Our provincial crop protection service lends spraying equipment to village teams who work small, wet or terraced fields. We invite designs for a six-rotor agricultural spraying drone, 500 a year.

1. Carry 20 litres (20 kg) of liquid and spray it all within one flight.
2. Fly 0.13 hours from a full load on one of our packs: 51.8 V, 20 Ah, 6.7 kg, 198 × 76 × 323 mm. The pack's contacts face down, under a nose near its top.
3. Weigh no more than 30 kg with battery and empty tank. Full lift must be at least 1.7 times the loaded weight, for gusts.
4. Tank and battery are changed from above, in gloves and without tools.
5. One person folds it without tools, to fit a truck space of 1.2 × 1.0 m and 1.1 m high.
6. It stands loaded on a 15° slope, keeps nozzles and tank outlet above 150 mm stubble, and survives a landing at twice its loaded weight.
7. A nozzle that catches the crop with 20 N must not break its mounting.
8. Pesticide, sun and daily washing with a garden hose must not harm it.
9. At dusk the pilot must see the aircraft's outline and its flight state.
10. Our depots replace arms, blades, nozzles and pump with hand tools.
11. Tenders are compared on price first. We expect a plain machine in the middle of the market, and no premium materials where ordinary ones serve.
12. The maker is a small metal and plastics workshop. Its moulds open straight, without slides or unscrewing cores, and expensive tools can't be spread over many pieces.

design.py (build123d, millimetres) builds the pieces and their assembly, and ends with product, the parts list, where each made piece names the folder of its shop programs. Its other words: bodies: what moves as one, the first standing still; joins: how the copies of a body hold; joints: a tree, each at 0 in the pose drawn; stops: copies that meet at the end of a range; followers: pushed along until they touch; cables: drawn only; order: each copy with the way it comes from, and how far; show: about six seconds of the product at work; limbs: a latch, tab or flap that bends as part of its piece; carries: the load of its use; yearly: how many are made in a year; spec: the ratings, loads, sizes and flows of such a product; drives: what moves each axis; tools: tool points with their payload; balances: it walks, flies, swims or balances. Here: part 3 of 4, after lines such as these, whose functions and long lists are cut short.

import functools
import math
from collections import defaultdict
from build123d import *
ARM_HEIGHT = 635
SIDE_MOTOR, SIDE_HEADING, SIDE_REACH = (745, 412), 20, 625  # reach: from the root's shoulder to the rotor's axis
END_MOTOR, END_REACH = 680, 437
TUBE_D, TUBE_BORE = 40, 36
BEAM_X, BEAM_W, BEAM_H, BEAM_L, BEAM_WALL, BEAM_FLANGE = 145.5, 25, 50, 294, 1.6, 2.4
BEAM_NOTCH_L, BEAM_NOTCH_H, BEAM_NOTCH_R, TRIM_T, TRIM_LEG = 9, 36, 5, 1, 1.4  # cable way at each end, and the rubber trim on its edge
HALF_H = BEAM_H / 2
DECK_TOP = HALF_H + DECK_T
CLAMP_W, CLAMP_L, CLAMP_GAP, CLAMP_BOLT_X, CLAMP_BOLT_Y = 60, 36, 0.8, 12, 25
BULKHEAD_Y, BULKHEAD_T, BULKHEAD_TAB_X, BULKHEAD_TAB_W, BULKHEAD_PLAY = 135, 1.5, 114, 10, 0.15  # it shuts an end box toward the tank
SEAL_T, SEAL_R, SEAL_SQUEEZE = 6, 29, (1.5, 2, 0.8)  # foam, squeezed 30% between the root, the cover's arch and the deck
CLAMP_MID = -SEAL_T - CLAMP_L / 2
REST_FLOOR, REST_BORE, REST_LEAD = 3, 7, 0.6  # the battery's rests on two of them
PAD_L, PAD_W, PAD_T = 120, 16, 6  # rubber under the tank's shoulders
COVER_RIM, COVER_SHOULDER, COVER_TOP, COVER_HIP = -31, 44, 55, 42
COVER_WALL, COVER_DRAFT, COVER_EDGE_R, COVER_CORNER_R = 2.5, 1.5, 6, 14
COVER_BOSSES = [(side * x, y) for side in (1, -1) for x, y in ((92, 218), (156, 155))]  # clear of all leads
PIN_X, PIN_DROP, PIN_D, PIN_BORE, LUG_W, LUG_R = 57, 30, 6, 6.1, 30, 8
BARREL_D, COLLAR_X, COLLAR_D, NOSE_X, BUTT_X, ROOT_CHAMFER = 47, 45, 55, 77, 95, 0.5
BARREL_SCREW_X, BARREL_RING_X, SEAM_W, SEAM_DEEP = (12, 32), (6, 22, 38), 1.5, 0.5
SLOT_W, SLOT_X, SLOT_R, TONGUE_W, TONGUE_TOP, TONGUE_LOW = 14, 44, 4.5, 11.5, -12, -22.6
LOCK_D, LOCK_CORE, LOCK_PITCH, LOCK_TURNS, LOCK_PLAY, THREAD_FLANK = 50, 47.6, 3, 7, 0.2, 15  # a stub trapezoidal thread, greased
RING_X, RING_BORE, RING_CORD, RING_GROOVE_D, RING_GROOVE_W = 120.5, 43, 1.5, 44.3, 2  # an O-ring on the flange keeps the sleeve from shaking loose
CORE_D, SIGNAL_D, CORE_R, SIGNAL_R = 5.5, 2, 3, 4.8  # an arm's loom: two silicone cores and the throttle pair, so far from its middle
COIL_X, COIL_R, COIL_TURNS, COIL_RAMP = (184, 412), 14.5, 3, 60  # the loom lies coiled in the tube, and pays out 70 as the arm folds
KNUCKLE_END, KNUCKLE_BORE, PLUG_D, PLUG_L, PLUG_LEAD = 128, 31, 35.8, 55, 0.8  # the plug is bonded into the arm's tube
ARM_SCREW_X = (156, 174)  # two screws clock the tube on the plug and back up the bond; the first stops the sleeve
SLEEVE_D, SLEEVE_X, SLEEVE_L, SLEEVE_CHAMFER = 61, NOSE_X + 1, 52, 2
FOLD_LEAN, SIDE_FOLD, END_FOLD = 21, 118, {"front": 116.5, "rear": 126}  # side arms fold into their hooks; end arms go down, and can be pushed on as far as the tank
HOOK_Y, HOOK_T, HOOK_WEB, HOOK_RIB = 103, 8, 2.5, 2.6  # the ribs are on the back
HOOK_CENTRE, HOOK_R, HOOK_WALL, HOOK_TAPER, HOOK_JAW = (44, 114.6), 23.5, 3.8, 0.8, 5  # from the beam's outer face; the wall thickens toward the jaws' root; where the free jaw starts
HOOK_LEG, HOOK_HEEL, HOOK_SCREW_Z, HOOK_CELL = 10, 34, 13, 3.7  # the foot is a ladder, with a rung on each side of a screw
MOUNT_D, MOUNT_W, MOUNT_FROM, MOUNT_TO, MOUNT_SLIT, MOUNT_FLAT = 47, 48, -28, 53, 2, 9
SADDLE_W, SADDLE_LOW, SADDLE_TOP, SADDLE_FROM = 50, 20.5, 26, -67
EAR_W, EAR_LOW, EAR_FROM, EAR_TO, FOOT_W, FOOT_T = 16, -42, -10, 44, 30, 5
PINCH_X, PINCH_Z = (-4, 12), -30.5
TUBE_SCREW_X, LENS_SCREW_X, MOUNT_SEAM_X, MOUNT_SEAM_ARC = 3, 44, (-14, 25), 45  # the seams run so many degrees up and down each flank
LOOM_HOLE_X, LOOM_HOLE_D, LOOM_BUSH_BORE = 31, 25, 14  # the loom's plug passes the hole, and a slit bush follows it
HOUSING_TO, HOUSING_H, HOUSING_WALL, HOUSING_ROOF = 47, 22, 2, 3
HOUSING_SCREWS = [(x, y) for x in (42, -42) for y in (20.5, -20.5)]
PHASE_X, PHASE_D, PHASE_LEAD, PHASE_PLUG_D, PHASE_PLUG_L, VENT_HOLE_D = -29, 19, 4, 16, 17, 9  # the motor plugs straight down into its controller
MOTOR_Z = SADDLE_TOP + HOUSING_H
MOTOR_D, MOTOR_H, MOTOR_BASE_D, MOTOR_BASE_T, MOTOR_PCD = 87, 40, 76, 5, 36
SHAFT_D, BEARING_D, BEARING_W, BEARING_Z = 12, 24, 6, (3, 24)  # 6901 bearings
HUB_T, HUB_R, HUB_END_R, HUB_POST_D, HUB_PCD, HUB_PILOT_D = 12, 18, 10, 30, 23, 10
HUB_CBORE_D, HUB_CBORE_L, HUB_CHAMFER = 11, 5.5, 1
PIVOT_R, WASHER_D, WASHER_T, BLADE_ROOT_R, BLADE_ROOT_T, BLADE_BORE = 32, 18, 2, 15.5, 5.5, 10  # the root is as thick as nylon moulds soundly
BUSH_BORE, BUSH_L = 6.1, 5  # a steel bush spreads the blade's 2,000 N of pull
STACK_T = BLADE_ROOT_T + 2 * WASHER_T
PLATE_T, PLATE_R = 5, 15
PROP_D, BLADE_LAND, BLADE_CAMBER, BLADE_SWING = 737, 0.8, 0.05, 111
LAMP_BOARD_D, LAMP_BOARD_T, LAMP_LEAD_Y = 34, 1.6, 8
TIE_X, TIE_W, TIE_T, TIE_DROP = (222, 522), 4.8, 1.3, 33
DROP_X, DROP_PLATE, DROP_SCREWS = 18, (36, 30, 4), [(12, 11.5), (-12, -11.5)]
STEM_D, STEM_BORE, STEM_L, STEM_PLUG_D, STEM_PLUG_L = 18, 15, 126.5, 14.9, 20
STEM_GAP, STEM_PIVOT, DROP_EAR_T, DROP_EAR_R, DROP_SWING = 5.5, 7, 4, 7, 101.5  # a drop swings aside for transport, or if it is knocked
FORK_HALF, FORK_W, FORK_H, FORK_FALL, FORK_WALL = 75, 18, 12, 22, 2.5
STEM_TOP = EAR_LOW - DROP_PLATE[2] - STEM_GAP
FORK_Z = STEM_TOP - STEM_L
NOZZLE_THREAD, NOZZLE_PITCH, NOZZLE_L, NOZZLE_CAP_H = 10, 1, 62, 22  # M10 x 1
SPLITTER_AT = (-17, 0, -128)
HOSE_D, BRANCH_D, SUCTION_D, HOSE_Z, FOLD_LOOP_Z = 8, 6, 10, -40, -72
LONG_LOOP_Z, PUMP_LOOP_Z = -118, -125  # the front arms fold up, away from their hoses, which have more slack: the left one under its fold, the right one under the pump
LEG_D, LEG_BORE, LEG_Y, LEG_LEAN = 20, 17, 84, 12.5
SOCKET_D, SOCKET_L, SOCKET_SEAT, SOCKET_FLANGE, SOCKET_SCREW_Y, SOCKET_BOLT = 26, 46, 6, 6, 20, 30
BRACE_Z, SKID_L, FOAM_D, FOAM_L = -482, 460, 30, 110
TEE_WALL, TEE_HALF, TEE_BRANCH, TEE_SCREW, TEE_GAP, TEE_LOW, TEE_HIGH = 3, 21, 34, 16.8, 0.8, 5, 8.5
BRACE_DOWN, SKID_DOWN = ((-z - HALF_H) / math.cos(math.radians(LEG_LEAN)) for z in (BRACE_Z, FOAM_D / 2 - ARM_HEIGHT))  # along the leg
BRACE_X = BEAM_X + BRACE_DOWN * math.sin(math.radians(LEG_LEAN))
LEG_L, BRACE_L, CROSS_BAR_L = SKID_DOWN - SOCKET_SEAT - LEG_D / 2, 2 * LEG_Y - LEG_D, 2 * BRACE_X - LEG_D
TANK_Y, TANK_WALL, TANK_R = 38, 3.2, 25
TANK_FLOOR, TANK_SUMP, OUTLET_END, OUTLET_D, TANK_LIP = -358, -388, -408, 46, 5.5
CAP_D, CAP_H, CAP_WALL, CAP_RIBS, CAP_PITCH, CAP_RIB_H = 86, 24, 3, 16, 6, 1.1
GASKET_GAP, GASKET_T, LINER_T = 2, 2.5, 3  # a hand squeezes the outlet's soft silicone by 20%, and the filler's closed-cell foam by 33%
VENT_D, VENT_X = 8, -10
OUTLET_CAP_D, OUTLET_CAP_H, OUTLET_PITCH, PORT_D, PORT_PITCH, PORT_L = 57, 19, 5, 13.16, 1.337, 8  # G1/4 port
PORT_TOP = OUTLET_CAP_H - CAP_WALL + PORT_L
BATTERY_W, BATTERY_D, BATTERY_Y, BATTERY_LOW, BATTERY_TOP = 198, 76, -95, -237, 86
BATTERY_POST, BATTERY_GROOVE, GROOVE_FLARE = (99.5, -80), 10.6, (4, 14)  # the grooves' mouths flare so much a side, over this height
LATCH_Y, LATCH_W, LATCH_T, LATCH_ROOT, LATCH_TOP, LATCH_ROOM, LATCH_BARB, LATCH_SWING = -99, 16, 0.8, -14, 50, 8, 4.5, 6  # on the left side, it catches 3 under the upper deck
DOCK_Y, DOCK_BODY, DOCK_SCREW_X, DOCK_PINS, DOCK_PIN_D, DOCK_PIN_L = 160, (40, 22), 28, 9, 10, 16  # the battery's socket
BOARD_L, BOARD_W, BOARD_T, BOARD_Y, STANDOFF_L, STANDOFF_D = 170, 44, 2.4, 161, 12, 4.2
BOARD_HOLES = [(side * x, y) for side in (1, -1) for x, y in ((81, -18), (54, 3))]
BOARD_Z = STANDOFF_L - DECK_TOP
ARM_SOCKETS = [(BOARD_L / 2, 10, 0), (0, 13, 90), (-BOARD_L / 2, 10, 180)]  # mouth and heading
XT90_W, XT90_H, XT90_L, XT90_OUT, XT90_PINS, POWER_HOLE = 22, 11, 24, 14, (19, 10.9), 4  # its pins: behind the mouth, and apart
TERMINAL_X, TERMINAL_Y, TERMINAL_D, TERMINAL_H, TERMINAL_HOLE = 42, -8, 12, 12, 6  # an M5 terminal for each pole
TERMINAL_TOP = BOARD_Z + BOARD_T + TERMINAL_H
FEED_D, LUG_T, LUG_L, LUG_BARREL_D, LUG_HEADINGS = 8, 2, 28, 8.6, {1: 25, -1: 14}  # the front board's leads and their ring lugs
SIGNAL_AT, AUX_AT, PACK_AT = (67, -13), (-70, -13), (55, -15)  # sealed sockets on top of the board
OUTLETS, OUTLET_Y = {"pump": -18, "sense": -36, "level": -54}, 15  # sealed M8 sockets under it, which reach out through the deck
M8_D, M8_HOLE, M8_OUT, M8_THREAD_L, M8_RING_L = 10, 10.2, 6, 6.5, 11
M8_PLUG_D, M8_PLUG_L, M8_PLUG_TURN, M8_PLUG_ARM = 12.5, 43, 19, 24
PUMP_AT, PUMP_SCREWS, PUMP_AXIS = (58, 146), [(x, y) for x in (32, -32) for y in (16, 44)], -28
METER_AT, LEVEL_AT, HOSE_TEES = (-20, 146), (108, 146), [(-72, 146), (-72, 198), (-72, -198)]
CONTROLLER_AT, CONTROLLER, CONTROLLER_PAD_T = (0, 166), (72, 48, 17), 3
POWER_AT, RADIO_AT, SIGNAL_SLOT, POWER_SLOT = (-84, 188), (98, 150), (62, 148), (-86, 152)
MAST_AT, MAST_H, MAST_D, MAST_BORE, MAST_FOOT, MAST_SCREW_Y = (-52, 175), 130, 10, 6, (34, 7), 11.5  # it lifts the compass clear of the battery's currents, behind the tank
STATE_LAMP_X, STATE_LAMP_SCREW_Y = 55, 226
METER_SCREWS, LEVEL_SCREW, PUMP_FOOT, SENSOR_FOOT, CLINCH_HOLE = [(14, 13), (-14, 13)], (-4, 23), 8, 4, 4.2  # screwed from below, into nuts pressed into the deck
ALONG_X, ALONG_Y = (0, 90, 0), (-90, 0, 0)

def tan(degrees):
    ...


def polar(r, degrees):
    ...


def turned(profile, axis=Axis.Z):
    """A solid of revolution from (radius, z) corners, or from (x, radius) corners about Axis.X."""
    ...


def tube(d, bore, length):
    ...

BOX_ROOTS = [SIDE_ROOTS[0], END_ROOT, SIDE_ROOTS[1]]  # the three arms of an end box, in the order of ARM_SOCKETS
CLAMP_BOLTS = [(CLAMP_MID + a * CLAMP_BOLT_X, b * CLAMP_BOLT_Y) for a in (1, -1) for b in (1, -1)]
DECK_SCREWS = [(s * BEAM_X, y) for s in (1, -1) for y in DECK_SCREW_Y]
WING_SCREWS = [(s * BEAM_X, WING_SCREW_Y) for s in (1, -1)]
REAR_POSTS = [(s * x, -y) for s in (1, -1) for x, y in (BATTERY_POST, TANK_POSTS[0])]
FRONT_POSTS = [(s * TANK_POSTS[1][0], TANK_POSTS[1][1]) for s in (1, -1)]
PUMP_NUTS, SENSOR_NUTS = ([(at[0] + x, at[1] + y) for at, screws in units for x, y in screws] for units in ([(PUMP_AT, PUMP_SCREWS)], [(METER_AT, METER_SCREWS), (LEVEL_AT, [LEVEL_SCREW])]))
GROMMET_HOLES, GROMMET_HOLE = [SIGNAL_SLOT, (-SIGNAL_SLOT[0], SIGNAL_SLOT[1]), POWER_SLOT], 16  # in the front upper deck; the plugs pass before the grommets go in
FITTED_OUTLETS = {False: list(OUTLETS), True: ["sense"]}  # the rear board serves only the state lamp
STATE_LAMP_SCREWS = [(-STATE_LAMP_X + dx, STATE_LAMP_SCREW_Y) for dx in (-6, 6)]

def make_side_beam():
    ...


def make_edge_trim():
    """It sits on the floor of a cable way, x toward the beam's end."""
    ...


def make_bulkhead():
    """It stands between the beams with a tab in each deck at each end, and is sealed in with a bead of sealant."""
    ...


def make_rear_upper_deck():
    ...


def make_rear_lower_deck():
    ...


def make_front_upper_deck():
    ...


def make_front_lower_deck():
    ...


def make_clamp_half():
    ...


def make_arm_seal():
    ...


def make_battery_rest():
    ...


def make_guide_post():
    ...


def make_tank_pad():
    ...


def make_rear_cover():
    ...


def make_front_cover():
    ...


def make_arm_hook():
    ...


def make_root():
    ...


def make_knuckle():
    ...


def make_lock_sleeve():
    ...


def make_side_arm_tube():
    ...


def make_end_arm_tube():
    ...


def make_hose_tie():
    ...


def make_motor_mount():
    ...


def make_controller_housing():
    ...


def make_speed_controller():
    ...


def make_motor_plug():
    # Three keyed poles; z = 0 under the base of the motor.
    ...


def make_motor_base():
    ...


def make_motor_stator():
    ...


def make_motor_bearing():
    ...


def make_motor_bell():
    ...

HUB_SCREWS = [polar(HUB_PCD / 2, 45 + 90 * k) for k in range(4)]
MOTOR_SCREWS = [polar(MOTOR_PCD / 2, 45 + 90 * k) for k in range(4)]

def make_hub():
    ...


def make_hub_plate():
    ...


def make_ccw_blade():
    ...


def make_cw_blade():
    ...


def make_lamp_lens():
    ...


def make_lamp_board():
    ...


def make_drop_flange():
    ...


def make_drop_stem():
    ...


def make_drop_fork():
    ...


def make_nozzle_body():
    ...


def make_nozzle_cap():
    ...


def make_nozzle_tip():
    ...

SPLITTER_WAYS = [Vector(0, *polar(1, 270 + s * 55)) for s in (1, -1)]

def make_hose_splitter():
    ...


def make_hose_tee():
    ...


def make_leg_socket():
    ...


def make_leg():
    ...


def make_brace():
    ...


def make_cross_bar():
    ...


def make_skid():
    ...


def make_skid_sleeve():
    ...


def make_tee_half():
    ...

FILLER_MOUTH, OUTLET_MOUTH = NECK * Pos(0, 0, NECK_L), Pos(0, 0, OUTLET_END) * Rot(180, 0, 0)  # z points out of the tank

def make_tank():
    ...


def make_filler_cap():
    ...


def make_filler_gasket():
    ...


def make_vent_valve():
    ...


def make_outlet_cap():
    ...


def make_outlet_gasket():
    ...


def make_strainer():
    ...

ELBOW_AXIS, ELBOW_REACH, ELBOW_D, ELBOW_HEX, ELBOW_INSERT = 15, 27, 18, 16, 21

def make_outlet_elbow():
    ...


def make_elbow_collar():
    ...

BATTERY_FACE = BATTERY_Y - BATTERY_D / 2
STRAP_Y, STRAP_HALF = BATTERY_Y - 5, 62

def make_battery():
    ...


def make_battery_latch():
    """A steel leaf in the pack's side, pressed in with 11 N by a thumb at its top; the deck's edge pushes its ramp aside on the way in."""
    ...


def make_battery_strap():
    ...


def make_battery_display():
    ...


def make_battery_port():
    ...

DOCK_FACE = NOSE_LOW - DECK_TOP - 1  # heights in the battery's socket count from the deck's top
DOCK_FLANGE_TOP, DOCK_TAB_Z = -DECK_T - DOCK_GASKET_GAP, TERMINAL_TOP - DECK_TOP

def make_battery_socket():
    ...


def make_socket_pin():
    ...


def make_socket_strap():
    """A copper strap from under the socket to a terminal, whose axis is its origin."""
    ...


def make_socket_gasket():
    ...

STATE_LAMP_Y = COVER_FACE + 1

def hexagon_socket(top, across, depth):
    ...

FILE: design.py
def make_shoulder_screw(length):
    """ISO 7379, shoulder 6 h8, thread M5; the head bears on z = 0."""
    r = PIN_D / 2 - 0.01
    with BuildPart() as screw:
        add(turned([(0, -length - 9.5), (2, -length - 9.5), (2.5, -length - 9), (2.5, -length), (r, -length), (r, 0), (5, 0), (5, 4.1), (4.6, 4.5), (0, 4.5)]))
        add(hexagon_socket(4.5, 3, 2.4), mode=Mode.SUBTRACT)
    return screw.part


def make_thrust_washer():
    return tube(WASHER_D, PIN_D + 0.2, WASHER_T)


def make_blade_bush():
    return tube(BLADE_BORE + 0.06, BUSH_BORE, BUSH_L)


def make_phase_bush():
    return tube(PHASE_D + 0.4, PHASE_PLUG_D - 0.2, HOUSING_ROOF)


def make_loom_bush():
    return tube(LOOM_HOLE_D + 0.6, LOOM_BUSH_BORE, SADDLE_TOP - SADDLE_LOW)


def make_clinch_nut():
    """M3; its body stands on the sheet, which lies under z = 0."""
    return turned([(1.5, -0.9), (CLINCH_HOLE / 2, -0.9), (CLINCH_HOLE / 2, 0), (3.15, 0), (3.15, 1.5), (1.5, 1.5)])


RUBBER_GROMMET_HOLE = GROMMET_HOLE  # hole in the panel
RUBBER_GROMMET_T = 2  # panel thickness
RUBBER_GROMMET_BORE = 12  # bore, for the cable
RUBBER_GROMMET_OD = 21  # flange diameter
RUBBER_GROMMET_F = 2  # flange thickness, each side
RUBBER_GROMMET_H = 6  # height over all
RUBBER_GROMMET_SKIN = 0  # skin that closes the bore at the outer face, 0 if open


def make_rubber_grommet_grommet():
    with BuildPart() as grommet:
        with Locations((0, 0, RUBBER_GROMMET_F / 2), (0, 0, -RUBBER_GROMMET_T - RUBBER_GROMMET_F / 2)):
            Cylinder(RUBBER_GROMMET_OD / 2, RUBBER_GROMMET_F)
        fillet(grommet.edges(), 0.4 * RUBBER_GROMMET_F)
        with Locations((0, 0, -RUBBER_GROMMET_T / 2)):
            Cylinder(RUBBER_GROMMET_HOLE / 2, RUBBER_GROMMET_T)  # the groove that the panel sits in
        with Locations((0, 0, RUBBER_GROMMET_F - RUBBER_GROMMET_SKIN)):
            Cylinder(RUBBER_GROMMET_BORE / 2, RUBBER_GROMMET_H - RUBBER_GROMMET_SKIN, align=(Align.CENTER, Align.CENTER, Align.MAX), mode=Mode.SUBTRACT)
        rims = grommet.edges().filter_by(GeomType.CIRCLE).filter_by(lambda e: abs(e.radius - RUBBER_GROMMET_BORE / 2) < 0.01).sort_by(Axis.Z)
        fillet(rims[:1] if RUBBER_GROMMET_SKIN else rims, 0.2 * RUBBER_GROMMET_F)
    return grommet.part


def make_splitter_tie():
    """Round a drop's stem and the top leg of its splitter."""
    with BuildPart() as tie:
        for d, mode in ((TIE_T, Mode.ADD), (0, Mode.SUBTRACT)):
            with BuildSketch() as loops:
                Circle(STEM_D / 2 + d)
                with Locations(SPLITTER_AT[:2]):
                    Circle(HOSE_D / 2 + 2.6 + d)
            extrude(loops.sketch, TIE_W / 2, both=True, mode=mode)
    return tie.part


def make_standoff():
    return tube(STANDOFF_D, 3, STANDOFF_L)


# ---------------------------------------------------------------- where every copy goes, and in which order
AIR = Pos(0, 0, ARM_HEIGHT)
FRONT, REAR = AIR, AIR * Rot(0, 0, 180)
OVER = Rot(180, 0, 0)
places, bodies, sockets = defaultdict(list), defaultdict(list, frame=[]), {}
order, joins, joints, stops, drives, cables, limbs, followers = [], [], [], [], [], [], [], []


def point(place, x=0, y=0, z=0):
    return [round(v, 3) for v in (place * Pos(x, y, z)).position]


def way(place, x=0, y=0, z=0):
    return [round(v, 5) for v in ((place * Pos(x, y, z)).position - place.position).normalized()]


def copy(piece, place, body="frame"):
    places[piece].append(place)
    bodies[body].append(f"{piece}-{len(places[piece])}")
    return bodies[body][-1]


def put(piece, spots, come=(0, 0, 1), travel=60, body="frame", steps=order):
    """One step: copies of a piece that all come from one side, given in the first one's own axes. Gives the name, or the names."""
    many = spots if isinstance(spots, list) else [spots]
    names = [copy(piece, place, body) for place in many]
    steps.append({"put": names, "from": way(many[0], *come), "travel": travel})
    return names if many is spots else names[0]


def put_tie(piece, place, body):
    order.append({"put": [copy(piece, place, body)], "in_place": "tied"})
    return order[-1]["put"][0]


def put_group(name, steps, come, travel, into=order):
    """What was built on the bench goes in as one."""
    into.extend([{"group": name, "steps": steps}, {"put": [f"@{name}"], "from": come, "travel": travel}])


def put_unit(parts, come, travel=60, steps=order):
    """One step: the parts (piece, place, body) of a bought unit."""
    names = [copy(*part) for part in parts]
    steps.append({"put": names, "from": come, "travel": travel})
    return names


def lead(d, finish, corners, bend=None):
    """A cable or hose through corners (body, point), each rounded to the radius bend; it runs straight through those with a direction (body, point, direction)."""
    bend, spots = bend or 3.4 * d, [Vector(corner[1]) for corner in corners]
    through = [(corners[0][0], spots[0], spots[1] - spots[0])]
    for (body, _, *direction), a, b, c in zip(corners[1:], spots, spots[1:], spots[2:]):
        u, v = (b - a).normalized(), (c - b).normalized()
        back = bend * tan(u.get_angle(v) / 2)
        if direction or back <= 1.5:
            through.append((body, b, Vector(*direction) if direction else u + v))
        else:
            through += [(body, b - u * back, u), (body, b + v * back, v)]
    through.append((corners[-1][0], spots[-1], spots[-1] - spots[-2]))
    cables.append({"d": d, "finish": finish, "through": [[body, [round(v, 2) for v in p], [round(v, 4) for v in t.normalized()]] for body, p, t in through]})


def coil_point(x, r, angle, roll):
    """On the loom's service coil, which swells from the radius r and runs back to it, and takes out the fold joint's roll."""
    start, end = COIL_X
    swell = math.sin(math.pi / 2 * min(1, (x - start) / COIL_RAMP, (end - x) / COIL_RAMP)) ** 2
    return Vector(x, *polar(r + (COIL_R - r) * swell, angle + roll + (360 * COIL_TURNS - roll) * (x - start) / (end - start)))


def coil(body, place, *lay):
    return [(body, point(place, *coil_point(x, *lay)), way(place, *(coil_point(x + 0.1, *lay) - coil_point(x - 0.1, *lay)))) for x in range(COIL_X[0], COIL_X[1] + 1, 12)]


def on(body, place, *spots):
    return [(body, point(place, *spot)) for spot in spots]


ARMS = [  # name, end box, which of its arms, reach, roll of the fold joint, sense of the rotor, heading of the blades
    ("right front", FRONT, 0, SIDE_REACH, -90 - FOLD_LEAN, -1, 126), ("front", FRONT, 1, END_REACH, 0, 1, -5), ("left front", FRONT, 2, SIDE_REACH, 90 + FOLD_LEAN, -1, 72),
    ("left rear", REAR, 0, SIDE_REACH, FOLD_LEAN - 90, 1, 136), ("rear", REAR, 1, END_REACH, 0, -1, 4), ("right rear", REAR, 2, SIDE_REACH, 90 - FOLD_LEAN, 1, 77)]
BOXES = (("Front", FRONT, FRONT_POSTS), ("Rear", REAR, REAR_POSTS))
SIDES = (AIR, AIR * Rot(0, 0, 180))
TANK = AIR * Pos(0, TANK_Y)
OUTLET_CAP = TANK * Pos(0, 0, OUTLET_END - GASKET_GAP + OUTLET_CAP_H - CAP_WALL) * OVER
HOSE, WIRE, RED_WIRE = "#d5dde2 plastic", "black rubber", "#c0281e plastic"


def deck_outlet(box, name):
    """The front end of the plug in one of a board's M8 sockets; z points down."""
    return box * Pos(OUTLETS[name], BOARD_Y + OUTLET_Y, M8_THREAD_L - DECK_TOP - M8_OUT) * Rot(0, 180, 0)

def lay_lower_box(name, box, posts):
    under, floor = box * Pos(0, 0, -DECK_TOP), box * Pos(0, 0, -HALF_H)
    steps = []
    deck_copy = put(f"{name} lower deck", under, steps=steps)
    for standoff in put("Standoff", [under * Pos(x, BOARD_Y + y) for x, y in BOARD_HOLES], (0, 0, -1), 30, steps=steps):
        joins.append([standoff, deck_copy, "press"])
    put("Guide post", [floor * Pos(x, y) for x, y in posts], steps=steps)
    put("Tapping screw 13", [under * Pos(x, y) * OVER for x, y in posts], steps=steps)
    if box is FRONT:
        joins.extend([nut, deck_copy, "press"] for nut in put("Clinch nut", [floor * Pos(x, y) for x, y in PUMP_NUTS + SENSOR_NUTS], travel=20, steps=steps))
        tees = [AIR * Pos(*HOSE_TEES[0], HOSE_Z), AIR * Pos(*HOSE_TEES[1], HOSE_Z) * Rot(0, 0, 180)]
    else:
        lamp = box * Pos(-STATE_LAMP_X, 0)
        put_unit([("State lamp", lamp), ("State lamp lens", lamp * Location((0, STATE_LAMP_Y + 9, -1), ALONG_Y))], [0, 0, -1], steps=steps)
        put("Button screw M3x8", [floor * Pos(x, y) for x, y in STATE_LAMP_SCREWS], steps=steps)
        tees = [AIR * Pos(*HOSE_TEES[2], HOSE_Z)]
    put("Hose tee", tees, (0, 0, -1), steps=steps)
    put("Tapping screw 9.5", [tee * Pos(0, 0, -HOSE_Z - HALF_H) for tee in tees], steps=steps)
    board, fitted = box * Pos(0, BOARD_Y, BOARD_Z), []
    board_copy = put("Distribution board", board, steps=fitted)
    mouths = put("Arm socket", [board * Pos(x, y, BOARD_T) * Rot(0, 0, a) for x, y, a in ARM_SOCKETS], steps=fitted)
    sockets.update(zip([arm[0] for arm in ARMS if arm[1] is box], mouths))
    terminals = put("Terminal", [board * Pos(s * TERMINAL_X, TERMINAL_Y, BOARD_T) for s in (1, -1)], steps=fitted)
    outlets = [put("Pump socket" if outlet == "pump" else "Deck socket", board * Pos(OUTLETS[outlet], OUTLET_Y), (0, 0, -1), steps=fitted) for outlet in FITTED_OUTLETS[box is REAR]]
    joins.extend([part, board_copy, "solder"] for part in mouths + terminals + outlets)
    put_group(f"{name} board", fitted, [0, 0, 1], 60, steps)
    put("Button screw M3x6", [board * Pos(x, y, BOARD_T) for x, y in BOARD_HOLES], steps=steps)
    put_group(f"{name} floor", steps, [0, 0, -1], 90)
    put("Button screw M4x8", [under * Pos(x, y) * OVER for x, y in DECK_SCREWS])
    joins.append([put("Bulkhead", box * Plane.XZ.offset(-BULKHEAD_Y - BULKHEAD_T).location * Pos(0, -BULKHEAD_PLAY / 2), (0, 1, 0), 70), deck_copy, "glue"])
    terminals = [box * Pos(s * TERMINAL_X, BOARD_Y + TERMINAL_Y, TERMINAL_TOP) for s in (1, -1)]
    if box is FRONT:
        put("Ring lug", [terminal * Rot(0, 0, LUG_HEADINGS[s]) for s, terminal in zip((1, -1), terminals)])
    else:  # the socket stands on its straps until the upper deck takes it by its flange
        dock = box * Pos(0, DOCK_Y, DECK_TOP)
        socket, *_ = put_unit([("Battery socket", dock), *[("Socket pin", dock * Pos(s * DOCK_PINS, 0, DOCK_FACE)) for s in (1, -1)],
                                   *[("Socket strap", terminal * Rot(0, 0, a)) for terminal, a in zip(terminals, (0, 180))]], [0, 0, 1])
        joins.append([put("Socket gasket", dock * Pos(0, 0, DOCK_FLANGE_TOP)), socket, "glue"])
    put("Button screw M5x10", [terminal * Pos(0, 0, LUG_T) for terminal in terminals])


def lay_pump_and_sensors():
    """Each is unplugged and unscrewed from below, with the box shut."""
    under = FRONT * Pos(0, 0, -DECK_TOP)
    pump = under * Pos(*PUMP_AT)
    case, rotor = put_unit([("Pump", pump), ("Pump rotor", pump * Location((0, 0, PUMP_AXIS), ALONG_Y), "pump rotor")], [0, 0, -1])
    joints.append({"name": "pump", "type": "hinge", "on": "frame", "moves": "pump rotor", "at": point(pump, 0, 50, PUMP_AXIS), "axis": [0, 1, 0]})
    drives.append({"joint": "pump", "by": [case, rotor], "rated": 0.15, "peak": 0.3, "speed": 21000})
    put("Cap screw M3x12", [under * Pos(x, y, -PUMP_FOOT) * OVER for x, y in PUMP_NUTS])
    put("Flow meter", under * Pos(*METER_AT), (0, 0, -1))
    put("Level sensor", under * Pos(*LEVEL_AT), (0, 0, -1))
    put("Button screw M3x8", [under * Pos(x, y, -SENSOR_FOOT) * OVER for x, y in SENSOR_NUTS])
    for box, plug in ((FRONT, "Deck plug"), (REAR, "Angled deck plug")):
        for outlet in FITTED_OUTLETS[box is REAR]:
            parts = ("Pump plug", "Pump plug ring") if outlet == "pump" else (plug, "Deck plug ring")
            put_unit([(piece, deck_outlet(box, outlet)) for piece in parts], [0, 0, -1], 20)


def lay_upper_box(name, box, posts):
    """Closes the box over its three clamps, once every plug in it is home."""
    top, steps = box * Pos(0, 0, DECK_TOP), []
    deck_copy = put(f"{name} upper deck", box * Pos(0, 0, HALF_H), steps=order if box is REAR else steps)
    if box is REAR:
        put("Button screw M4x8", [top * Pos(s * DOCK_SCREW_X, DOCK_Y) for s in (1, -1)])
    else:  # the avionics are stuck down with foam tape
        pad = put("Controller pad", top * Pos(*CONTROLLER_AT), steps=steps)
        joins.extend([[pad, deck_copy, "glue"], [put("Flight controller", top * Pos(*CONTROLLER_AT, CONTROLLER_PAD_T), steps=steps), pad, "glue"]])
        for piece, at in (("Power module", POWER_AT), ("Radio receiver", RADIO_AT)):
            joins.append([put(piece, top * Pos(*at), steps=steps), deck_copy, "glue"])
        put_group(f"{name} top", steps, [0, 0, 1], 60)
        joins.extend([grommet, deck_copy, "snap"] for grommet in put("Large grommet", [top * Pos(x, y) for x, y in GROMMET_HOLES], travel=20))
    put("Button screw M4x8", [top * Pos(x, y) for x, y in DECK_SCREWS + (WING_SCREWS if box is REAR else [])])
    rests = [top * Pos(x, y) for x, y in posts if abs(x) == BATTERY_POST[0]]
    put("Tapping screw 13", [top * Pos(x, y) for x, y in posts if abs(x) != BATTERY_POST[0]])
    if rests:
        put("Battery rest", rests)
        put("Tapping screw 16", [rest * Pos(0, 0, REST_FLOOR) for rest in rests])
    bolts = [top * root * Pos(x, y) for root in BOX_ROOTS for x, y in CLAMP_BOLTS]
    put("Cap screw M4x60", bolts, travel=80)
    put("Lock nut M4", [bolt * Pos(0, 0, -2 * DECK_TOP) * OVER for bolt in bolts], travel=20)


def lay_cover(name, box):
    if box is FRONT:
        foot, steps = box * Pos(*MAST_AT, COVER_TOP), []
        put("Front cover", box, steps=steps)
        put_unit([("Receiver mast", foot), ("Satellite receiver", foot * Pos(0, 0, MAST_H))], [0, 0, 1], steps=steps)
        put("Button screw M3x8", [foot * Pos(0, s * MAST_SCREW_Y, -COVER_WALL) * OVER for s in (1, -1)], travel=100, steps=steps)
        put_group("front lid", steps, [0, 0, 1], 110)
    else:
        put("Rear cover", box, travel=110)
    put("Tapping screw 13", [box * Pos(x, y, HALF_H) * OVER for x, y in COVER_BOSSES], travel=80)


def lay_tee(place, *tubes):
    """place: x along the through tube, y along the branch."""
    halves = [place, place * Rot(0, 180, 0)]
    joins.extend([name, tube_copy, "clamp"] for name in [put("Tee half", half, travel=30) for half in halves] for tube_copy in tubes)
    for half in halves:
        put("Tapping screw 13", half * Pos(TEE_SCREW, TEE_SCREW, TEE_LOW), travel=30)


def axes(origin, x, y):
    return Plane(origin, x_dir=x, z_dir=Vector(x).cross(Vector(y))).location


def lay_landing_gear():
    braces = []
    for side in SIDES:
        hips = [side * Pos(BEAM_X, s * LEG_Y, -HALF_H) * Rot(0, -LEG_LEAN, 0) for s in (1, -1)]
        put("Leg socket", hips, (0, 0, -1))
        put("Button screw M4x12", [side * Pos(BEAM_X, s * LEG_Y + t * SOCKET_SCREW_Y, -HALF_H - SOCKET_FLANGE) * OVER for s in (1, -1) for t in (1, -1)], travel=15)
        legs = put("Leg", [hip * Pos(0, 0, -SOCKET_SEAT - LEG_L) for hip in hips], (0, 0, -1))
        put("Cap screw M4x35", [hip * Location((SOCKET_D / 2 + 0.18, 0, -SOCKET_BOLT), ALONG_X) for hip in hips])
        put("Lock nut M4", [hip * Location((-SOCKET_D / 2 - 0.18, 0, -SOCKET_BOLT), (0, -90, 0)) for hip in hips], travel=15)
        braces.append(put("Brace", hips[1] * Location((0, LEG_D / 2, -BRACE_DOWN), ALONG_Y), (1, 0, 0)))
        skid = hips[1] * Location((0, LEG_Y - SKID_L / 2, -SKID_DOWN), ALONG_Y)
        skid_copy = put("Skid", skid, (0, 1, 0))
        for s, hip, leg in zip((1, -1), hips, legs):
            lay_tee(hip * axes((0, 0, -BRACE_DOWN), (0, 0, 1), (0, -s, 0)), leg, braces[-1])
            lay_tee(hip * axes((0, 0, -SKID_DOWN), (0, 1, 0), (0, 0, 1)), skid_copy, leg)
            joins.append([put("Skid sleeve", skid * Pos(0, 0, (SKID_L - FOAM_L) * (s > 0)), (0, 0, s), 120), skid_copy, "glue"])
    bar = put("Cross bar", AIR * Location((-CROSS_BAR_L / 2, 0, BRACE_Z), ALONG_X), (1, 0, 0))
    for side, brace in zip(SIDES, braces):
        lay_tee(side * axes((BRACE_X, 0, BRACE_Z), (0, 1, 0), (-1, 0, 0)), brace, bar)


def lay_hooks():
    """Upper hooks at the rear take the front arms, lower ones at the front the rear arms; gives them by arm."""
    hooks = {}
    for side, s in (("right", 1), ("left", -1)):
        for arm, up in (("front", 1), ("rear", -1)):
            hook = AIR * axes((s * (BEAM_X + BEAM_W / 2), -up * HOOK_Y, 0), (s, 0, 0), (0, 0, up))
            hooks[f"{side} {arm}"] = put("Arm hook", hook * Pos(0, 0, HOOK_T / 2), (1, 0, 0), 70)
            put("Button screw M3x16", [hook * Location((HOOK_LEG, t * HOOK_SCREW_Z, 0), ALONG_X) for t in (1, -1)], travel=20)
    return hooks


def blades_folded(name, toward=0):
    """Joint values that lay both blades of a rotor back along their arm, turned anticlockwise by toward."""
    _, box, index, _, _, sense, heading = next(arm for arm in ARMS if arm[0] == name)
    x, y, _ = way(box * BOX_ROOTS[index], 1)
    turn = sense * (math.degrees(math.atan2(y, x)) + 90 + toward - heading)
    return {f"{name} rotor": round(turn) % 360, f"{name} blade 1": 90 * sense, f"{name} blade 2": -90 * sense}


def before_folding(name):
    """The sleeve is run back and the blades are folded; a front side arm swings over the rear one, which folds first."""
    first = {f"{name} lock": 360 * LOCK_TURNS}
    if name in ("right front", "left front"):
        rear = name.replace("front", "rear")
        return first | before_folding(rear) | {f"{rear} fold": SIDE_FOLD} | blades_folded(name, -15 if "right" in name else 15)
    return first | (blades_folded(name, -6 if "left" in name else 0) if " " in name else {})


def lay_root(base, fold, steps):
    """The root is clocked in the upper clamp half, in plain view, and the lower half is screwed on; gives the root's name."""
    clamp = base * Pos(CLAMP_MID, 0)
    root = put("Root", fold, steps=steps)
    for s in (1, -1):
        put("Button screw M3x3", [fold * Location((x, s * BARREL_D / 2, 0), (-s * 90, 0, 0)) for x in BARREL_SCREW_X], travel=15, steps=steps)
    put("Arm seal", base * Plane.YZ.offset(-SEAL_T).location, (0, 0, -1), steps=steps)
    put("Clamp half", clamp, steps=steps)
    put("Button screw M4x8", clamp * Pos(0, 0, HALF_H), travel=20, steps=steps)
    put("Clamp half", clamp * OVER, steps=steps)
    for half in (clamp, clamp * OVER):
        put("Cap screw M4x35", half * Pos(0, CLAMP_BOLT_Y, HALF_H), steps=steps)
    return root


def lay_pod(name, arm, pod, heading, spar, steps):
    """Mount, lamp, speed controller and motor; gives the names of the mount, the stator and the bell."""
    mount = put("Motor mount", pod, (1, 0, 0), 100, arm, steps)
    for s in (1, -1):
        put("Button screw M4x6", pod * Location((TUBE_SCREW_X, s * MOUNT_W / 2, 0), (-s * 90, 0, 0)), travel=20, body=arm, steps=steps)
    put("Cap screw M4x16", [pod * Location((x, EAR_W / 2, PINCH_Z), ALONG_Y) for x in PINCH_X], travel=30, body=arm, steps=steps)
    saddle, motor = pod * Pos(0, 0, SADDLE_TOP), pod * Pos(0, 0, MOTOR_Z)
    joins.append([put("Loom bush", saddle * Pos(LOOM_HOLE_X, 0, SADDLE_LOW - SADDLE_TOP), travel=20, body=arm, steps=steps), mount, "press"])
    joins.extend([[mount, spar, "clamp"], [put("Speed controller", saddle, body=arm, steps=steps), mount, "glue"]])
    lamp, inner = pod * Plane.YZ.offset(MOUNT_TO).location, []
    lens = put("Lamp lens", lamp, body=arm, steps=inner)
    joins.append([put("Lamp board", lamp * Pos(0, 0, 1 - LAMP_BOARD_T), (0, 0, -1), 30, arm, inner), lens, "glue"])
    put_group(f"{name} lamp", inner, way(pod, 1), 30, steps)
    for s in (1, -1):
        put("Button screw M3x6", pod * Location((LENS_SCREW_X, s * MOUNT_W / 2, 0), (-s * 90, 0, 0)), travel=20, body=arm, steps=steps)
    inner = []
    housing = put("Controller housing", saddle, body=arm, steps=inner)
    joins.append([put("Phase bush", motor * Pos(PHASE_X, 0, -HOUSING_ROOF), travel=20, body=arm, steps=inner), housing, "press"])
    _, stator, *_, bell = put_unit([("Motor base", motor, arm), ("Motor stator", motor, arm), ("Motor plug", motor * Pos(PHASE_X, 0), arm),
                                    *[("Motor bearing", motor * Pos(0, 0, z), arm) for z in BEARING_Z], ("Motor bell", Pos(motor.position) * Rot(0, 0, heading), f"{name} rotor")], [0, 0, 1], steps=inner)
    put("Button screw M4x8", [motor * Pos(x, y, -HOUSING_ROOF) * OVER for x, y in MOTOR_SCREWS], travel=40, body=arm, steps=inner)
    put_group(f"{name} motor", inner, [0, 0, 1], 50, steps)
    put("Cap screw M3x28", [motor * Pos(x, y) for x, y in HOUSING_SCREWS], travel=80, body=arm, steps=steps)
    for k in range(3):
        x, y = polar(PHASE_LEAD * 0.6, 120 * k)
        lead(PHASE_LEAD, WIRE, on(arm, motor, (PHASE_X + x, y, 0), (PHASE_X + x, y, MOTOR_BASE_T + 1.5)))
    x = LOOM_HOLE_X + LOOM_BUSH_BORE / 2 - 1.3
    lead(2, RED_WIRE, on(arm, pod, (x, 0, SADDLE_TOP), (x, 0, LAMP_LEAD_Y), (MOUNT_TO + 1 - LAMP_BOARD_T, 0, LAMP_LEAD_Y)))
    return mount, stator, bell


def lay_arm(name, box, index, reach, roll, sense, heading, hook):
    """An arm is built and wired on the bench. Its clamp is screwed to the lower deck, and its motor rests on a stand until the box is shut."""
    arm, base, steps = f"{name} arm", box * BOX_ROOTS[index], []
    fold, pod = base * Rot(roll, 0, 0), base * Pos(reach, 0)
    root, inner = lay_root(base, fold, steps), []
    knuckle = put("Knuckle", fold, body=arm, steps=inner)
    for s in (1, -1):
        joins.append([put("Brake washer", fold * Location((PIN_X, s * TONGUE_W / 2, -PIN_DROP), (-s * 90, 0, 0)), travel=15, body=arm, steps=inner), knuckle, "glue"])
    put("Lock ring", fold * Location((RING_X, 0, 0), ALONG_X), travel=70, body=arm, steps=inner)
    put_group(f"{name} knuckle", inner, way(fold, 1), 60, steps)
    put("Fold pin", fold * Location((PIN_X, LUG_W / 2, -PIN_DROP), ALONG_Y), travel=45, steps=steps)
    put("Lock nut M5", fold * Location((PIN_X, -LUG_W / 2, -PIN_DROP), (90, 0, 0)), travel=15, steps=steps)
    sleeve = put("Lock sleeve", fold * Location((SLEEVE_X, 0, 0), ALONG_X), travel=120, body=f"{name} sleeve", steps=steps)
    steps[-1] |= {"lead": LOCK_PITCH, "at": point(fold, SLEEVE_X)}
    screws = base * Rot(math.copysign(90, roll) if hook else FOLD_LEAN, 0, 0)  # they lie toward its -z
    spar = put("Side arm tube" if hook else "End arm tube", base * Rot(180 * (roll < 0), 0, 0) * Location((KNUCKLE_END, 0, 0), ALONG_X), travel=70, body=arm, steps=steps)
    joins.append([knuckle, spar, "glue"])
    put("Arm screw", [screws * Pos(x, 0, -TUBE_D / 2) * OVER for x in ARM_SCREW_X], travel=15, body=arm, steps=steps)
    mount, stator, bell = lay_pod(name, arm, pod, heading, spar, steps)
    put_group(arm, steps, [0, 0, 1], 120)
    put("Button screw M4x8", base * Pos(CLAMP_MID, CLAMP_BOLT_Y, -DECK_TOP) * OVER, travel=20)
    x, y, a = ARM_SOCKETS[index]
    plug = box * Pos(x, BOARD_Y + y, BOARD_Z + BOARD_T + XT90_H / 2) * Rot(0, 0, a)
    joins.append([put("Arm plug", plug * Pos(0, 0, -XT90_H / 2)), sockets[name], "press"])  # it is pushed in by hand, and its contacts grip
    order[-1] = {"put": order[-1]["put"], "path": [list(Vector(way(plug, 1)) * 10), [0, 0, 70]]}
    joints.extend([
        {"name": f"{name} fold", "type": "hinge", "on": "frame", "moves": arm, "at": point(fold, PIN_X, 0, -PIN_DROP), "axis": way(fold, 0, 1),
         "range": [0, SIDE_FOLD if hook else END_FOLD[name]], "after": before_folding(name), "holds_by": [knuckle, root]},
        {"name": f"{name} lock", "type": "screw", "on": arm, "moves": f"{name} sleeve", "at": point(fold, SLEEVE_X), "axis": way(fold, 1), "pitch": LOCK_PITCH,
         "range": [0, 360 * LOCK_TURNS], "comes_out": True},
        {"name": f"{name} rotor", "type": "hinge", "on": arm, "moves": f"{name} rotor", "at": point(pod, 0, 0, MOTOR_Z), "axis": [0, 0, sense]}])
    stops.extend([{"joint": f"{name} fold", "at": 0, "between": [knuckle, root]},
                  {"joint": f"{name} fold", "at": SIDE_FOLD if hook else END_FOLD[name], "between": [spar, hook] if hook else [mount, "Tank-1"]}])
    drives.append({"joint": f"{name} rotor", "by": [stator, bell], "rated": 3.3, "peak": 7, "speed": 24600})  # direct, 100 rpm/V and 0.095 N m/A: 35 A and 74 A
    for d, finish, r, angle in ((CORE_D, RED_WIRE, CORE_R, 0), (CORE_D, WIRE, CORE_R, 180), (SIGNAL_D, WIRE, SIGNAL_R, 90)):
        y, z = polar(r, angle)
        pin = plug * Pos(XT90_OUT, y / CORE_R * XT90_PINS[1] / 2, z / 2)
        straight = [("frame", pin * Pos(2, 0)), ("frame", base * Pos(-8, y, z - 2)), ("frame", base * Rot(roll / 2, 0, 0) * Pos(22, y, z)), ("frame", fold * Pos(50, y, z)),
                    (arm, fold * Pos(KNUCKLE_END, y, z))]
        lead(d, finish, [("frame", point(pin))] + [(body, point(place), way(place, 1)) for body, place in straight]
             + coil(arm, base, r, angle, roll) + on(arm, pod, (LOOM_HOLE_X - z, y, z), (LOOM_HOLE_X - z, y, SADDLE_TOP)))
    if hook:  # the hook's free jaw springs over the folded tube
        (x, y), outer = HOOK_CENTRE, HOOK_R + HOOK_WALL + 2
        place = places["Arm hook"][int(hook[-1]) - 1]
        limbs.append({"name": f"{name} jaw", "of": hook, "box": [[x - outer, y + HOOK_JAW + 1, -HOOK_T - 1], [x + outer, y + outer, 1]],
                      "at": point(place, x - HOOK_R - HOOK_WALL / 2, y + HOOK_JAW + 1, -HOOK_T / 2), "axis": way(place, 0, 0, 1), "range": [0, 8.5]})
        followers.append({"joint": f"{name} jaw", "between": [hook, spar], "toward": -1})
    return spar


def lay_propeller(name, seat, sense):
    rotor, steps = f"{name} rotor", []
    pivots = [seat * Rot(0, 0, a) * Pos(PIVOT_R, 0) for a in (0, 180)]
    hub = put("Hub", seat, body=rotor, steps=steps)
    put("Blade screw", [p * Pos(0, 0, HUB_CBORE_L) * OVER for p in pivots], travel=40, body=rotor, steps=steps)
    washers = put("Thrust washer", [p * Pos(0, 0, HUB_T) for p in pivots], travel=30, body=rotor, steps=steps)
    for k, (pivot, washer) in enumerate(zip(pivots, washers), 1):
        middle, body = pivot * Pos(0, 0, HUB_T + STACK_T / 2), f"{name} blade {k}"
        blade_copy = put("CCW blade" if sense > 0 else "CW blade", middle, travel=40, body=body, steps=steps)
        joins.append([put("Blade bush", middle * Pos(0, 0, -BUSH_L / 2), travel=40, body=body, steps=steps), blade_copy, "press"])  # the washers keep it in
        joints.append({"name": body, "type": "hinge", "on": rotor, "moves": body, "at": point(middle), "axis": [0, 0, sense], "range": [-BLADE_SWING, BLADE_SWING], "holds_by": [washer, blade_copy]})
        stops.extend({"joint": body, "at": s * BLADE_SWING, "between": [blade_copy, hub]} for s in (1, -1))
    put("Thrust washer", [p * Pos(0, 0, HUB_T + STACK_T - WASHER_T) for p in pivots], travel=30, body=rotor, steps=steps)
    put("Hub plate", seat * Pos(0, 0, HUB_T + STACK_T), travel=30, body=rotor, steps=steps)
    put("Lock nut M5", [p * Pos(0, 0, HUB_T + STACK_T + PLATE_T) for p in pivots], travel=20, body=rotor, steps=steps)
    put_group(f"{name} propeller", steps, [0, 0, 1], 30)
    put("Cap screw M3x32", [seat * Pos(x, y, HUB_T + STACK_T + PLATE_T) for x, y in HUB_SCREWS], body=rotor)


def lay_drop(name, base, reach, spar):
    arm, drop = f"{name} arm", base * Pos(reach + DROP_X, 0)
    joins.extend([put_tie("Hose tie", base * Pos(x, 0), arm), spar, "tie"] for x in TIE_X)
    body, pivot, reach = f"{name} drop", drop * Pos(0, 0, STEM_TOP - STEM_PIVOT), STEM_D / 2 + DROP_EAR_T + 0.03
    flange = put("Drop flange", drop * Pos(0, 0, EAR_LOW), (0, 0, -1), body=arm)
    put("Button screw M3x8", [drop * Pos(x, y, EAR_LOW - DROP_PLATE[2]) * OVER for x, y in DROP_SCREWS], travel=40, body=arm)
    stem = put("Drop stem", drop * Pos(0, 0, FORK_Z), (0, 0, -1), 40, body)
    put("Cap screw M4x35", pivot * Location((reach, 0, 0), ALONG_X), body=arm)
    put("Lock nut M4", pivot * Location((-reach, 0, 0), (0, -90, 0)), travel=15, body=arm)
    joins.append([stem, put("Drop fork", drop * Pos(0, 0, FORK_Z), (0, 0, -1), 40, body), "glue"])
    put("Fork screw", drop * Location((STEM_D / 2, 0, FORK_Z + STEM_PLUG_L / 2), ALONG_X), travel=20, body=body)
    joints.append({"name": body, "type": "hinge", "on": arm, "moves": body, "at": point(pivot), "axis": way(pivot, 1), "range": [-DROP_SWING, DROP_SWING], "holds_by": [flange, stem]})
    stops.extend({"joint": body, "at": s * DROP_SWING, "between": [stem, flange]} for s in (1, -1))
    splitter = drop * Pos(SPLITTER_AT)
    held = put("Hose splitter", splitter, (-1, 0, 0), body=body)
    tie = put_tie("Splitter tie", drop * Pos(0, 0, SPLITTER_AT[2] + 12), body)
    joins.extend([tie, name, "tie"] for name in (stem, held))
    for s, out in zip((1, -1), SPLITTER_WAYS):
        nozzle = drop * Pos(0, s * FORK_HALF, FORK_Z - FORK_FALL - FORK_H) * Rot(0, 0, 90 - 90 * s)
        put_unit([("Nozzle body", nozzle, body), ("Nozzle cap", nozzle * Pos(0, 0, -NOZZLE_L), body), ("Nozzle tip", nozzle * Pos(0, 0, -NOZZLE_L), body)], [0, 0, -1], 30)
        lead(BRANCH_D, HOSE, on(body, splitter, out * 10, out * 58) + on(body, nozzle, (0, 0, FORK_H + 16), (0, 0, 0)), 30)
    (x, y), right = HOSE_TEES[1 if "front" in name else 2], "right" in name
    feed = [(x + 12, y, HOSE_Z), (120, y - 8, HOSE_Z)] if right else [(x - 12, y, HOSE_Z), (x - 40, y, HOSE_Z)]
    if name == "right front":  # under the pump
        feed[1:] = [(PUMP_AT[0] - 80, y, HOSE_Z), (PUMP_AT[0] - 36, y, PUMP_LOOP_Z), (PUMP_AT[0] + 36, y, PUMP_LOOP_Z)]
    loop = LONG_LOOP_Z if name == "left front" else FOLD_LOOP_Z
    lead(HOSE_D, HOSE, on("frame", AIR, *feed) + on("frame", base, (5, 0, HOSE_Z - 2))
         + on(arm, base, (115, 0, loop), (TIE_X[0] - 25, 0, -TIE_DROP), (TIE_X[0] + 25, 0, -TIE_DROP), (sum(TIE_X) / 2, 0, -46), (TIE_X[1] - 25, 0, -TIE_DROP), (TIE_X[1] + 50, 0, -TIE_DROP))
         + on(body, splitter, (-3, 0, 40), (0, 0, 12)), 45)


def lay_tank_and_battery():
    steps, mouth = [], TANK * FILLER_MOUTH
    tank = put("Tank", TANK, body="tank", steps=steps)
    inner = []
    drain = put("Outlet cap", OUTLET_CAP, body="tank", steps=inner)
    gasket = put("Outlet gasket", TANK * Pos(0, 0, OUTLET_END - GASKET_GAP), body="tank", steps=inner)
    joins.append([gasket, drain, "press"])
    joins.append([put("Strainer", TANK * Pos(0, 0, OUTLET_END - GASKET_GAP + GASKET_T), body="tank", steps=inner), gasket, "press"])
    elbow = OUTLET_CAP * Pos(0, 0, PORT_TOP)
    put_unit([("Outlet elbow", elbow, "tank"), ("Elbow collar", elbow * Location((ELBOW_REACH - 3, 0, ELBOW_AXIS), ALONG_X), "tank")], [0, 0, -1], steps=inner)
    steps.extend([{"group": "outlet", "steps": inner}, {"put": ["@outlet"], "from": [0, 0, -1], "travel": 60, "lead": OUTLET_PITCH, "at": point(OUTLET_CAP)}])
    lid, inner = mouth * Pos(0, 0, GASKET_GAP + CAP_WALL - CAP_H), []
    cap = put("Filler cap", lid, body="cap", steps=inner)
    joins.extend([[put("Filler gasket", mouth * Pos(0, 0, GASKET_GAP - LINER_T), (0, 0, -1), body="cap", steps=inner), cap, "press"], [put("Vent valve", lid * Pos(VENT_X, 0, CAP_H), body="cap", steps=inner), cap, "snap"]])
    steps.extend([{"group": "filler", "steps": inner}, {"put": ["@filler"], "from": way(mouth, 0, 0, 1), "travel": 30, "lead": CAP_PITCH, "at": point(mouth)}])
    order.extend([{"group": "tank", "steps": steps}, {"put": ["@tank"], "from": [0, 0, 1], "travel": 520}])
    battery, latch, *fittings = put_unit([("Battery", AIR, "battery"), ("Battery latch", AIR, "battery latch"), ("Battery strap", AIR * Pos(0, STRAP_Y, BATTERY_TOP), "battery"),
                        ("Battery display", AIR * Location((-47, BATTERY_FACE + 1.5, -108), (90, 0, 0)), "battery"),
                        ("Battery port", AIR * Pos(BATTERY_W / 2, BATTERY_Y - 12, BATTERY_TOP - 22) * Plane.YZ.location, "battery")], [0, 0, 1], 320)
    joins.extend([fitting, battery, "glue"] for fitting in fittings)  # the pack is sold with them, its strap anchored in the lid
    joints.extend([
        {"name": "tank", "type": "slide", "on": "frame", "moves": "tank", "at": point(TANK), "axis": [0, 0, 1], "range": [0, 480], "comes_out": True},
        {"name": "battery", "type": "slide", "on": "frame", "moves": "battery", "at": point(AIR, 0, BATTERY_Y), "axis": [0, 0, 1], "range": [0, 290], "comes_out": True,
         "after": {"battery latch": LATCH_SWING}, "holds_by": "hand"},  # seated, it is latched; part way out it hangs by its strap
        {"name": "battery latch", "type": "hinge", "on": "battery", "moves": "battery latch", "at": point(AIR, LATCH_T - BATTERY_W / 2, LATCH_Y, LATCH_ROOT), "axis": [0, 1, 0],
         "range": [0, LATCH_SWING], "flexes": latch},
        {"name": "cap", "type": "screw", "on": "tank", "moves": "cap", "at": point(mouth), "axis": way(mouth, 0, 0, 1), "pitch": CAP_PITCH, "range": [0, 1260], "comes_out": True}])
    stops.extend([{"joint": "tank", "at": 0, "between": [tank, "Tank pad-1"]}, {"joint": "battery", "at": 0, "between": [battery, "Battery rest-1"]}])
    lead(SUCTION_D, HOSE, on("tank", elbow, (8, 0, ELBOW_AXIS), (70, 0, ELBOW_AXIS)) + on("frame", AIR, (134, 55, -400), (134, 80, -230), (152, PUMP_AT[1], HOSE_Z), (PUMP_AT[0] + 26, PUMP_AT[1], HOSE_Z)), 32)

def lay_body_leads():
    def run(d, finish, *spots, place=AIR):
        lead(d, finish, on("frame", place, *spots), 3.1 * d)

    def pad(at, z=BOARD_Z + BOARD_T):
        return at[0], BOARD_Y + at[1], z

    (tee_x, first_y), (_, front_y), (_, rear_y) = HOSE_TEES
    run(HOSE_D, HOSE, (PUMP_AT[0] - 26, first_y, HOSE_Z), (METER_AT[0] + 13, first_y, HOSE_Z))
    run(HOSE_D, HOSE, (METER_AT[0] - 13, first_y, HOSE_Z), (tee_x + 12, first_y, HOSE_Z))
    run(HOSE_D, HOSE, (tee_x, first_y + 12, HOSE_Z), (tee_x, front_y - 12, HOSE_Z))
    run(HOSE_D, HOSE, *[(x, y, HOSE_Z) for x, y in ((tee_x - 12, first_y), (-128, first_y), (-128, -124), (tee_x, -162), (tee_x, rear_y + 12))])
    for s, finish, y, z in ((1, RED_WIRE, DOCK_Y + 2, 3), (-1, WIRE, DOCK_Y + 10.5, 11.5)):  # side by side from the battery's socket, then one above the other through the right beam to the front board
        lug = Pos(s * TERMINAL_X, BOARD_Y + TERMINAL_Y, TERMINAL_TOP + LUG_BARREL_D / 2 + 0.2) * Rot(0, 0, LUG_HEADINGS[s])
        front = [(91, 168, z)] + ([] if s > 0 else [(24, 168, z)])
        run(FEED_D, finish, (DOCK_BODY[0] / 2, -y, 11.5), (48, -y, 11.5), (102 - (s < 0) * 19, -y, z), (BEAM_X, -143, z), (BEAM_X, 143, z), *front, point(lug, LUG_L + 3), point(lug, LUG_L))
    side, level, (slot_x, slot_y) = CONTROLLER[0] / 2, DECK_TOP + 17, SIGNAL_SLOT
    x, y, z = pad(SIGNAL_AT)
    run(4, WIRE, (x, y, z), (x, y, 8), (slot_x, slot_y, 22), (slot_x, slot_y, level), (side, slot_y, level))
    run(4, WIRE, (-x, -y, z), (-x, -y, 12), (-BEAM_X, -y + 2, 12), (-BEAM_X, y - 2, 12), (-slot_x, slot_y, 12), (-slot_x, slot_y, level), (-side, slot_y, level))
    x, y, z = pad(AUX_AT)
    for s, start in ((1, [(x, y, z), (x, y, 3)]), (-1, [(-x, -y, z), (-x, -y, 8), (40, -141, 21), (-95, -141, 21), (-BEAM_X, -143, 3), (-BEAM_X, 143, 3), (-110, 154, 3)])):  # from each board
        slot_x, slot_y = POWER_SLOT[0] + s * 2.5, POWER_SLOT[1] + 2
        run(3, RED_WIRE, *start, (slot_x, slot_y, 17 if s > 0 else 3), (slot_x, slot_y, DECK_TOP + 12), (slot_x, POWER_AT[1] - 13, DECK_TOP + 12))
    run(2, WIRE, pad(PACK_AT), pad(PACK_AT, 12), (DOCK_BODY[0] / 2, DOCK_Y - 14, 12), place=REAR)
    run(3, WIRE, (POWER_AT[0] + 20, POWER_AT[1] - 3, DECK_TOP + 7), (-side, POWER_AT[1] - 3, DECK_TOP + 7))
    run(3, WIRE, (*MAST_AT, COVER_TOP + MAST_H), (*MAST_AT, DECK_TOP + 11), (-side, MAST_AT[1], DECK_TOP + 11))
    run(2, WIRE, (RADIO_AT[0] - 14, RADIO_AT[1] + 5, DECK_TOP + 6), (72, 163, DECK_TOP + 6), (side, 163, DECK_TOP + 6))
    for d, outlet, low, end in ((4, "pump", -96, (PUMP_AT[0] - 10, 168, -DECK_TOP + PUMP_AXIS - 24)), (3, "sense", -84, (*METER_AT, -DECK_TOP - 24)), (3, "level", -103, (*LEVEL_AT, -DECK_TOP - 22))):
        x, y, z = point(deck_outlet(Pos(), outlet), 0, 0, M8_PLUG_L)
        run(d, WIRE, (x, y, z), (x, y, low), (*end[:2], low), end)
    x, y, z = point(deck_outlet(Pos(), "sense"), M8_PLUG_ARM, 0, M8_PLUG_TURN)
    run(3, WIRE, (x, y, z), (x - 22, y, z), (x - 22, y + 14, -32), (x - 22, STATE_LAMP_SCREW_Y, -32), (-STATE_LAMP_X - 10, STATE_LAMP_SCREW_Y, -32), place=REAR)


def lay_out():
    beams = put("Side beam", [side * Pos(BEAM_X, 0) * Rot(0, 0, -90) for side in SIDES])
    for side, beam in zip(SIDES, beams):
        for s in (1, -1):
            notch = side * Pos(BEAM_X - (BEAM_W - BEAM_WALL) / 2, s * (BEAM_L / 2 - BEAM_NOTCH_L)) * Rot(0, 0, s * 90)
            joins.append([put("Edge trim", notch, (1, 0, 0), 20), beam, "glue"])
    for box in BOXES:
        lay_lower_box(*box)
    lay_landing_gear()
    hooks = lay_hooks()
    tubes = [lay_arm(*arm, hooks.get(arm[0])) for arm in ARMS]
    for box in BOXES:
        lay_upper_box(*box)
    for pad, beam in zip(put("Tank pad", [AIR * Pos(s * (BEAM_X - (BEAM_W - PAD_W) / 2), TANK_Y, HALF_H) for s in (1, -1)]), beams):
        joins.append([pad, beam, "glue"])
    for name, box, _ in BOXES:
        lay_cover(name, box)
    lay_pump_and_sensors()
    for (name, box, index, reach, *_), spar in zip(ARMS, tubes):
        if name in hooks:
            lay_drop(name, box * BOX_ROOTS[index], reach, spar)
    for name, box, index, reach, _, sense, heading in ARMS:  # the propellers go on after the motors have been tried
        lay_propeller(name, Pos((box * BOX_ROOTS[index] * Pos(reach, 0, MOTOR_Z + MOTOR_H)).position) * Rot(0, 0, heading), sense)
    lay_tank_and_battery()
    lay_body_leads()


def copies(piece, shape):
    return [place * shape for place in places[piece]]


lay_out()

if __name__ == "__main__":
    assembly = Compound(children=[
        *copies("Side beam", make_side_beam()),  # Side beam
        *copies("Edge trim", make_edge_trim()),  # Edge trim
        *copies("Bulkhead", make_bulkhead()),  # Bulkhead
        *copies("Front lower deck", make_front_lower_deck()),  # Front lower deck
        *copies("Front upper deck", make_front_upper_deck()),  # Front upper deck
        *copies("Rear lower deck", make_rear_lower_deck()),  # Rear lower deck
        *copies("Rear upper deck", make_rear_upper_deck()),  # Rear upper deck
        *copies("Clamp half", make_clamp_half()),  # Clamp half
        *copies("Arm seal", make_arm_seal()),  # Arm seal
        *copies("Guide post", make_guide_post()),  # Guide post
        *copies("Battery rest", make_battery_rest()),  # Battery rest
        *copies("Tank pad", make_tank_pad()),  # Tank pad
        *copies("Front cover", make_front_cover()),  # Front cover
        *copies("Rear cover", make_rear_cover()),  # Rear cover
        *copies("Arm hook", make_arm_hook()),  # Arm hook
        *copies("Root", make_root()),  # Root
        *copies("Knuckle", make_knuckle()),  # Knuckle
        *copies("Lock sleeve", make_lock_sleeve()),  # Lock sleeve
        *copies("Side arm tube", make_side_arm_tube()),  # Side arm tube
        *copies("End arm tube", make_end_arm_tube()),  # End arm tube
        *copies("Hose tie", make_hose_tie()),  # Hose tie
        *copies("Motor mount", make_motor_mount()),  # Motor mount
        *copies("Controller housing", make_controller_housing()),  # Controller housing
        *copies("Speed controller", make_speed_controller()),  # Speed controller
        *copies("Motor base", make_motor_base()),  # Motor base
        *copies("Motor stator", make_motor_stator()),  # Motor stator
        *copies("Motor plug", make_motor_plug()),  # Motor plug
        *copies("Motor bearing", make_motor_bearing()),  # Motor bearing
        *copies("Motor bell", make_motor_bell()),  # Motor bell
        *copies("Hub", make_hub()),  # Hub
        *copies("Hub plate", make_hub_plate()),  # Hub plate
        *copies("CCW blade", make_ccw_blade()),  # CCW blade
        *copies("CW blade", make_cw_blade()),  # CW blade
        *copies("Lamp lens", make_lamp_lens()),  # Lamp lens
        *copies("Lamp board", make_lamp_board()),  # Lamp board
        *copies("Drop flange", make_drop_flange()),  # Drop flange
        *copies("Drop stem", make_drop_stem()),  # Drop stem
        *copies("Drop fork", make_drop_fork()),  # Drop fork
        *copies("Nozzle body", make_nozzle_body()),  # Nozzle body
        *copies("Nozzle cap", make_nozzle_cap()),  # Nozzle cap
        *copies("Nozzle tip", make_nozzle_tip()),  # Nozzle tip
        *copies("Hose splitter", make_hose_splitter()),  # Hose splitter
        *copies("Hose tee", make_hose_tee()),  # Hose tee
        *copies("Leg socket", make_leg_socket()),  # Leg socket
        *copies("Leg", make_leg()),  # Leg
        *copies("Brace", make_brace()),  # Brace
        *copies("Cross bar", make_cross_bar()),  # Cross bar
        *copies("Skid", make_skid()),  # Skid
        *copies("Skid sleeve", make_skid_sleeve()),  # Skid sleeve
        *copies("Tee half", make_tee_half()),  # Tee half
        *copies("Tank", make_tank()),  # Tank
        *copies("Filler cap", make_filler_cap()),  # Filler cap
        *copies("Filler gasket", make_filler_gasket()),  # Filler gasket
        *copies("Vent valve", make_vent_valve()),  # Vent valve
        *copies("Outlet cap", make_outlet_cap()),  # Outlet cap
        *copies("Outlet gasket", make_outlet_gasket()),  # Outlet gasket
        *copies("Strainer", make_strainer()),  # Strainer
        *copies("Outlet elbow", make_outlet_elbow()),  # Outlet elbow
        *copies("Elbow collar", make_elbow_collar()),  # Elbow collar
        *copies("Battery", make_battery()),  # Battery
        *copies("Battery latch", make_battery_latch()),  # Battery latch
        *copies("Battery strap", make_battery_strap()),  # Battery strap
        *copies("Battery display", make_battery_display()),  # Battery display
        *copies("Battery port", make_battery_port()),  # Battery port
        *copies("Battery socket", make_battery_socket()),  # Battery socket
        *copies("Socket pin", make_socket_pin()),  # Socket pin
        *copies("Socket strap", make_socket_strap()),  # Socket strap
        *copies("Socket gasket", make_socket_gasket()),  # Socket gasket
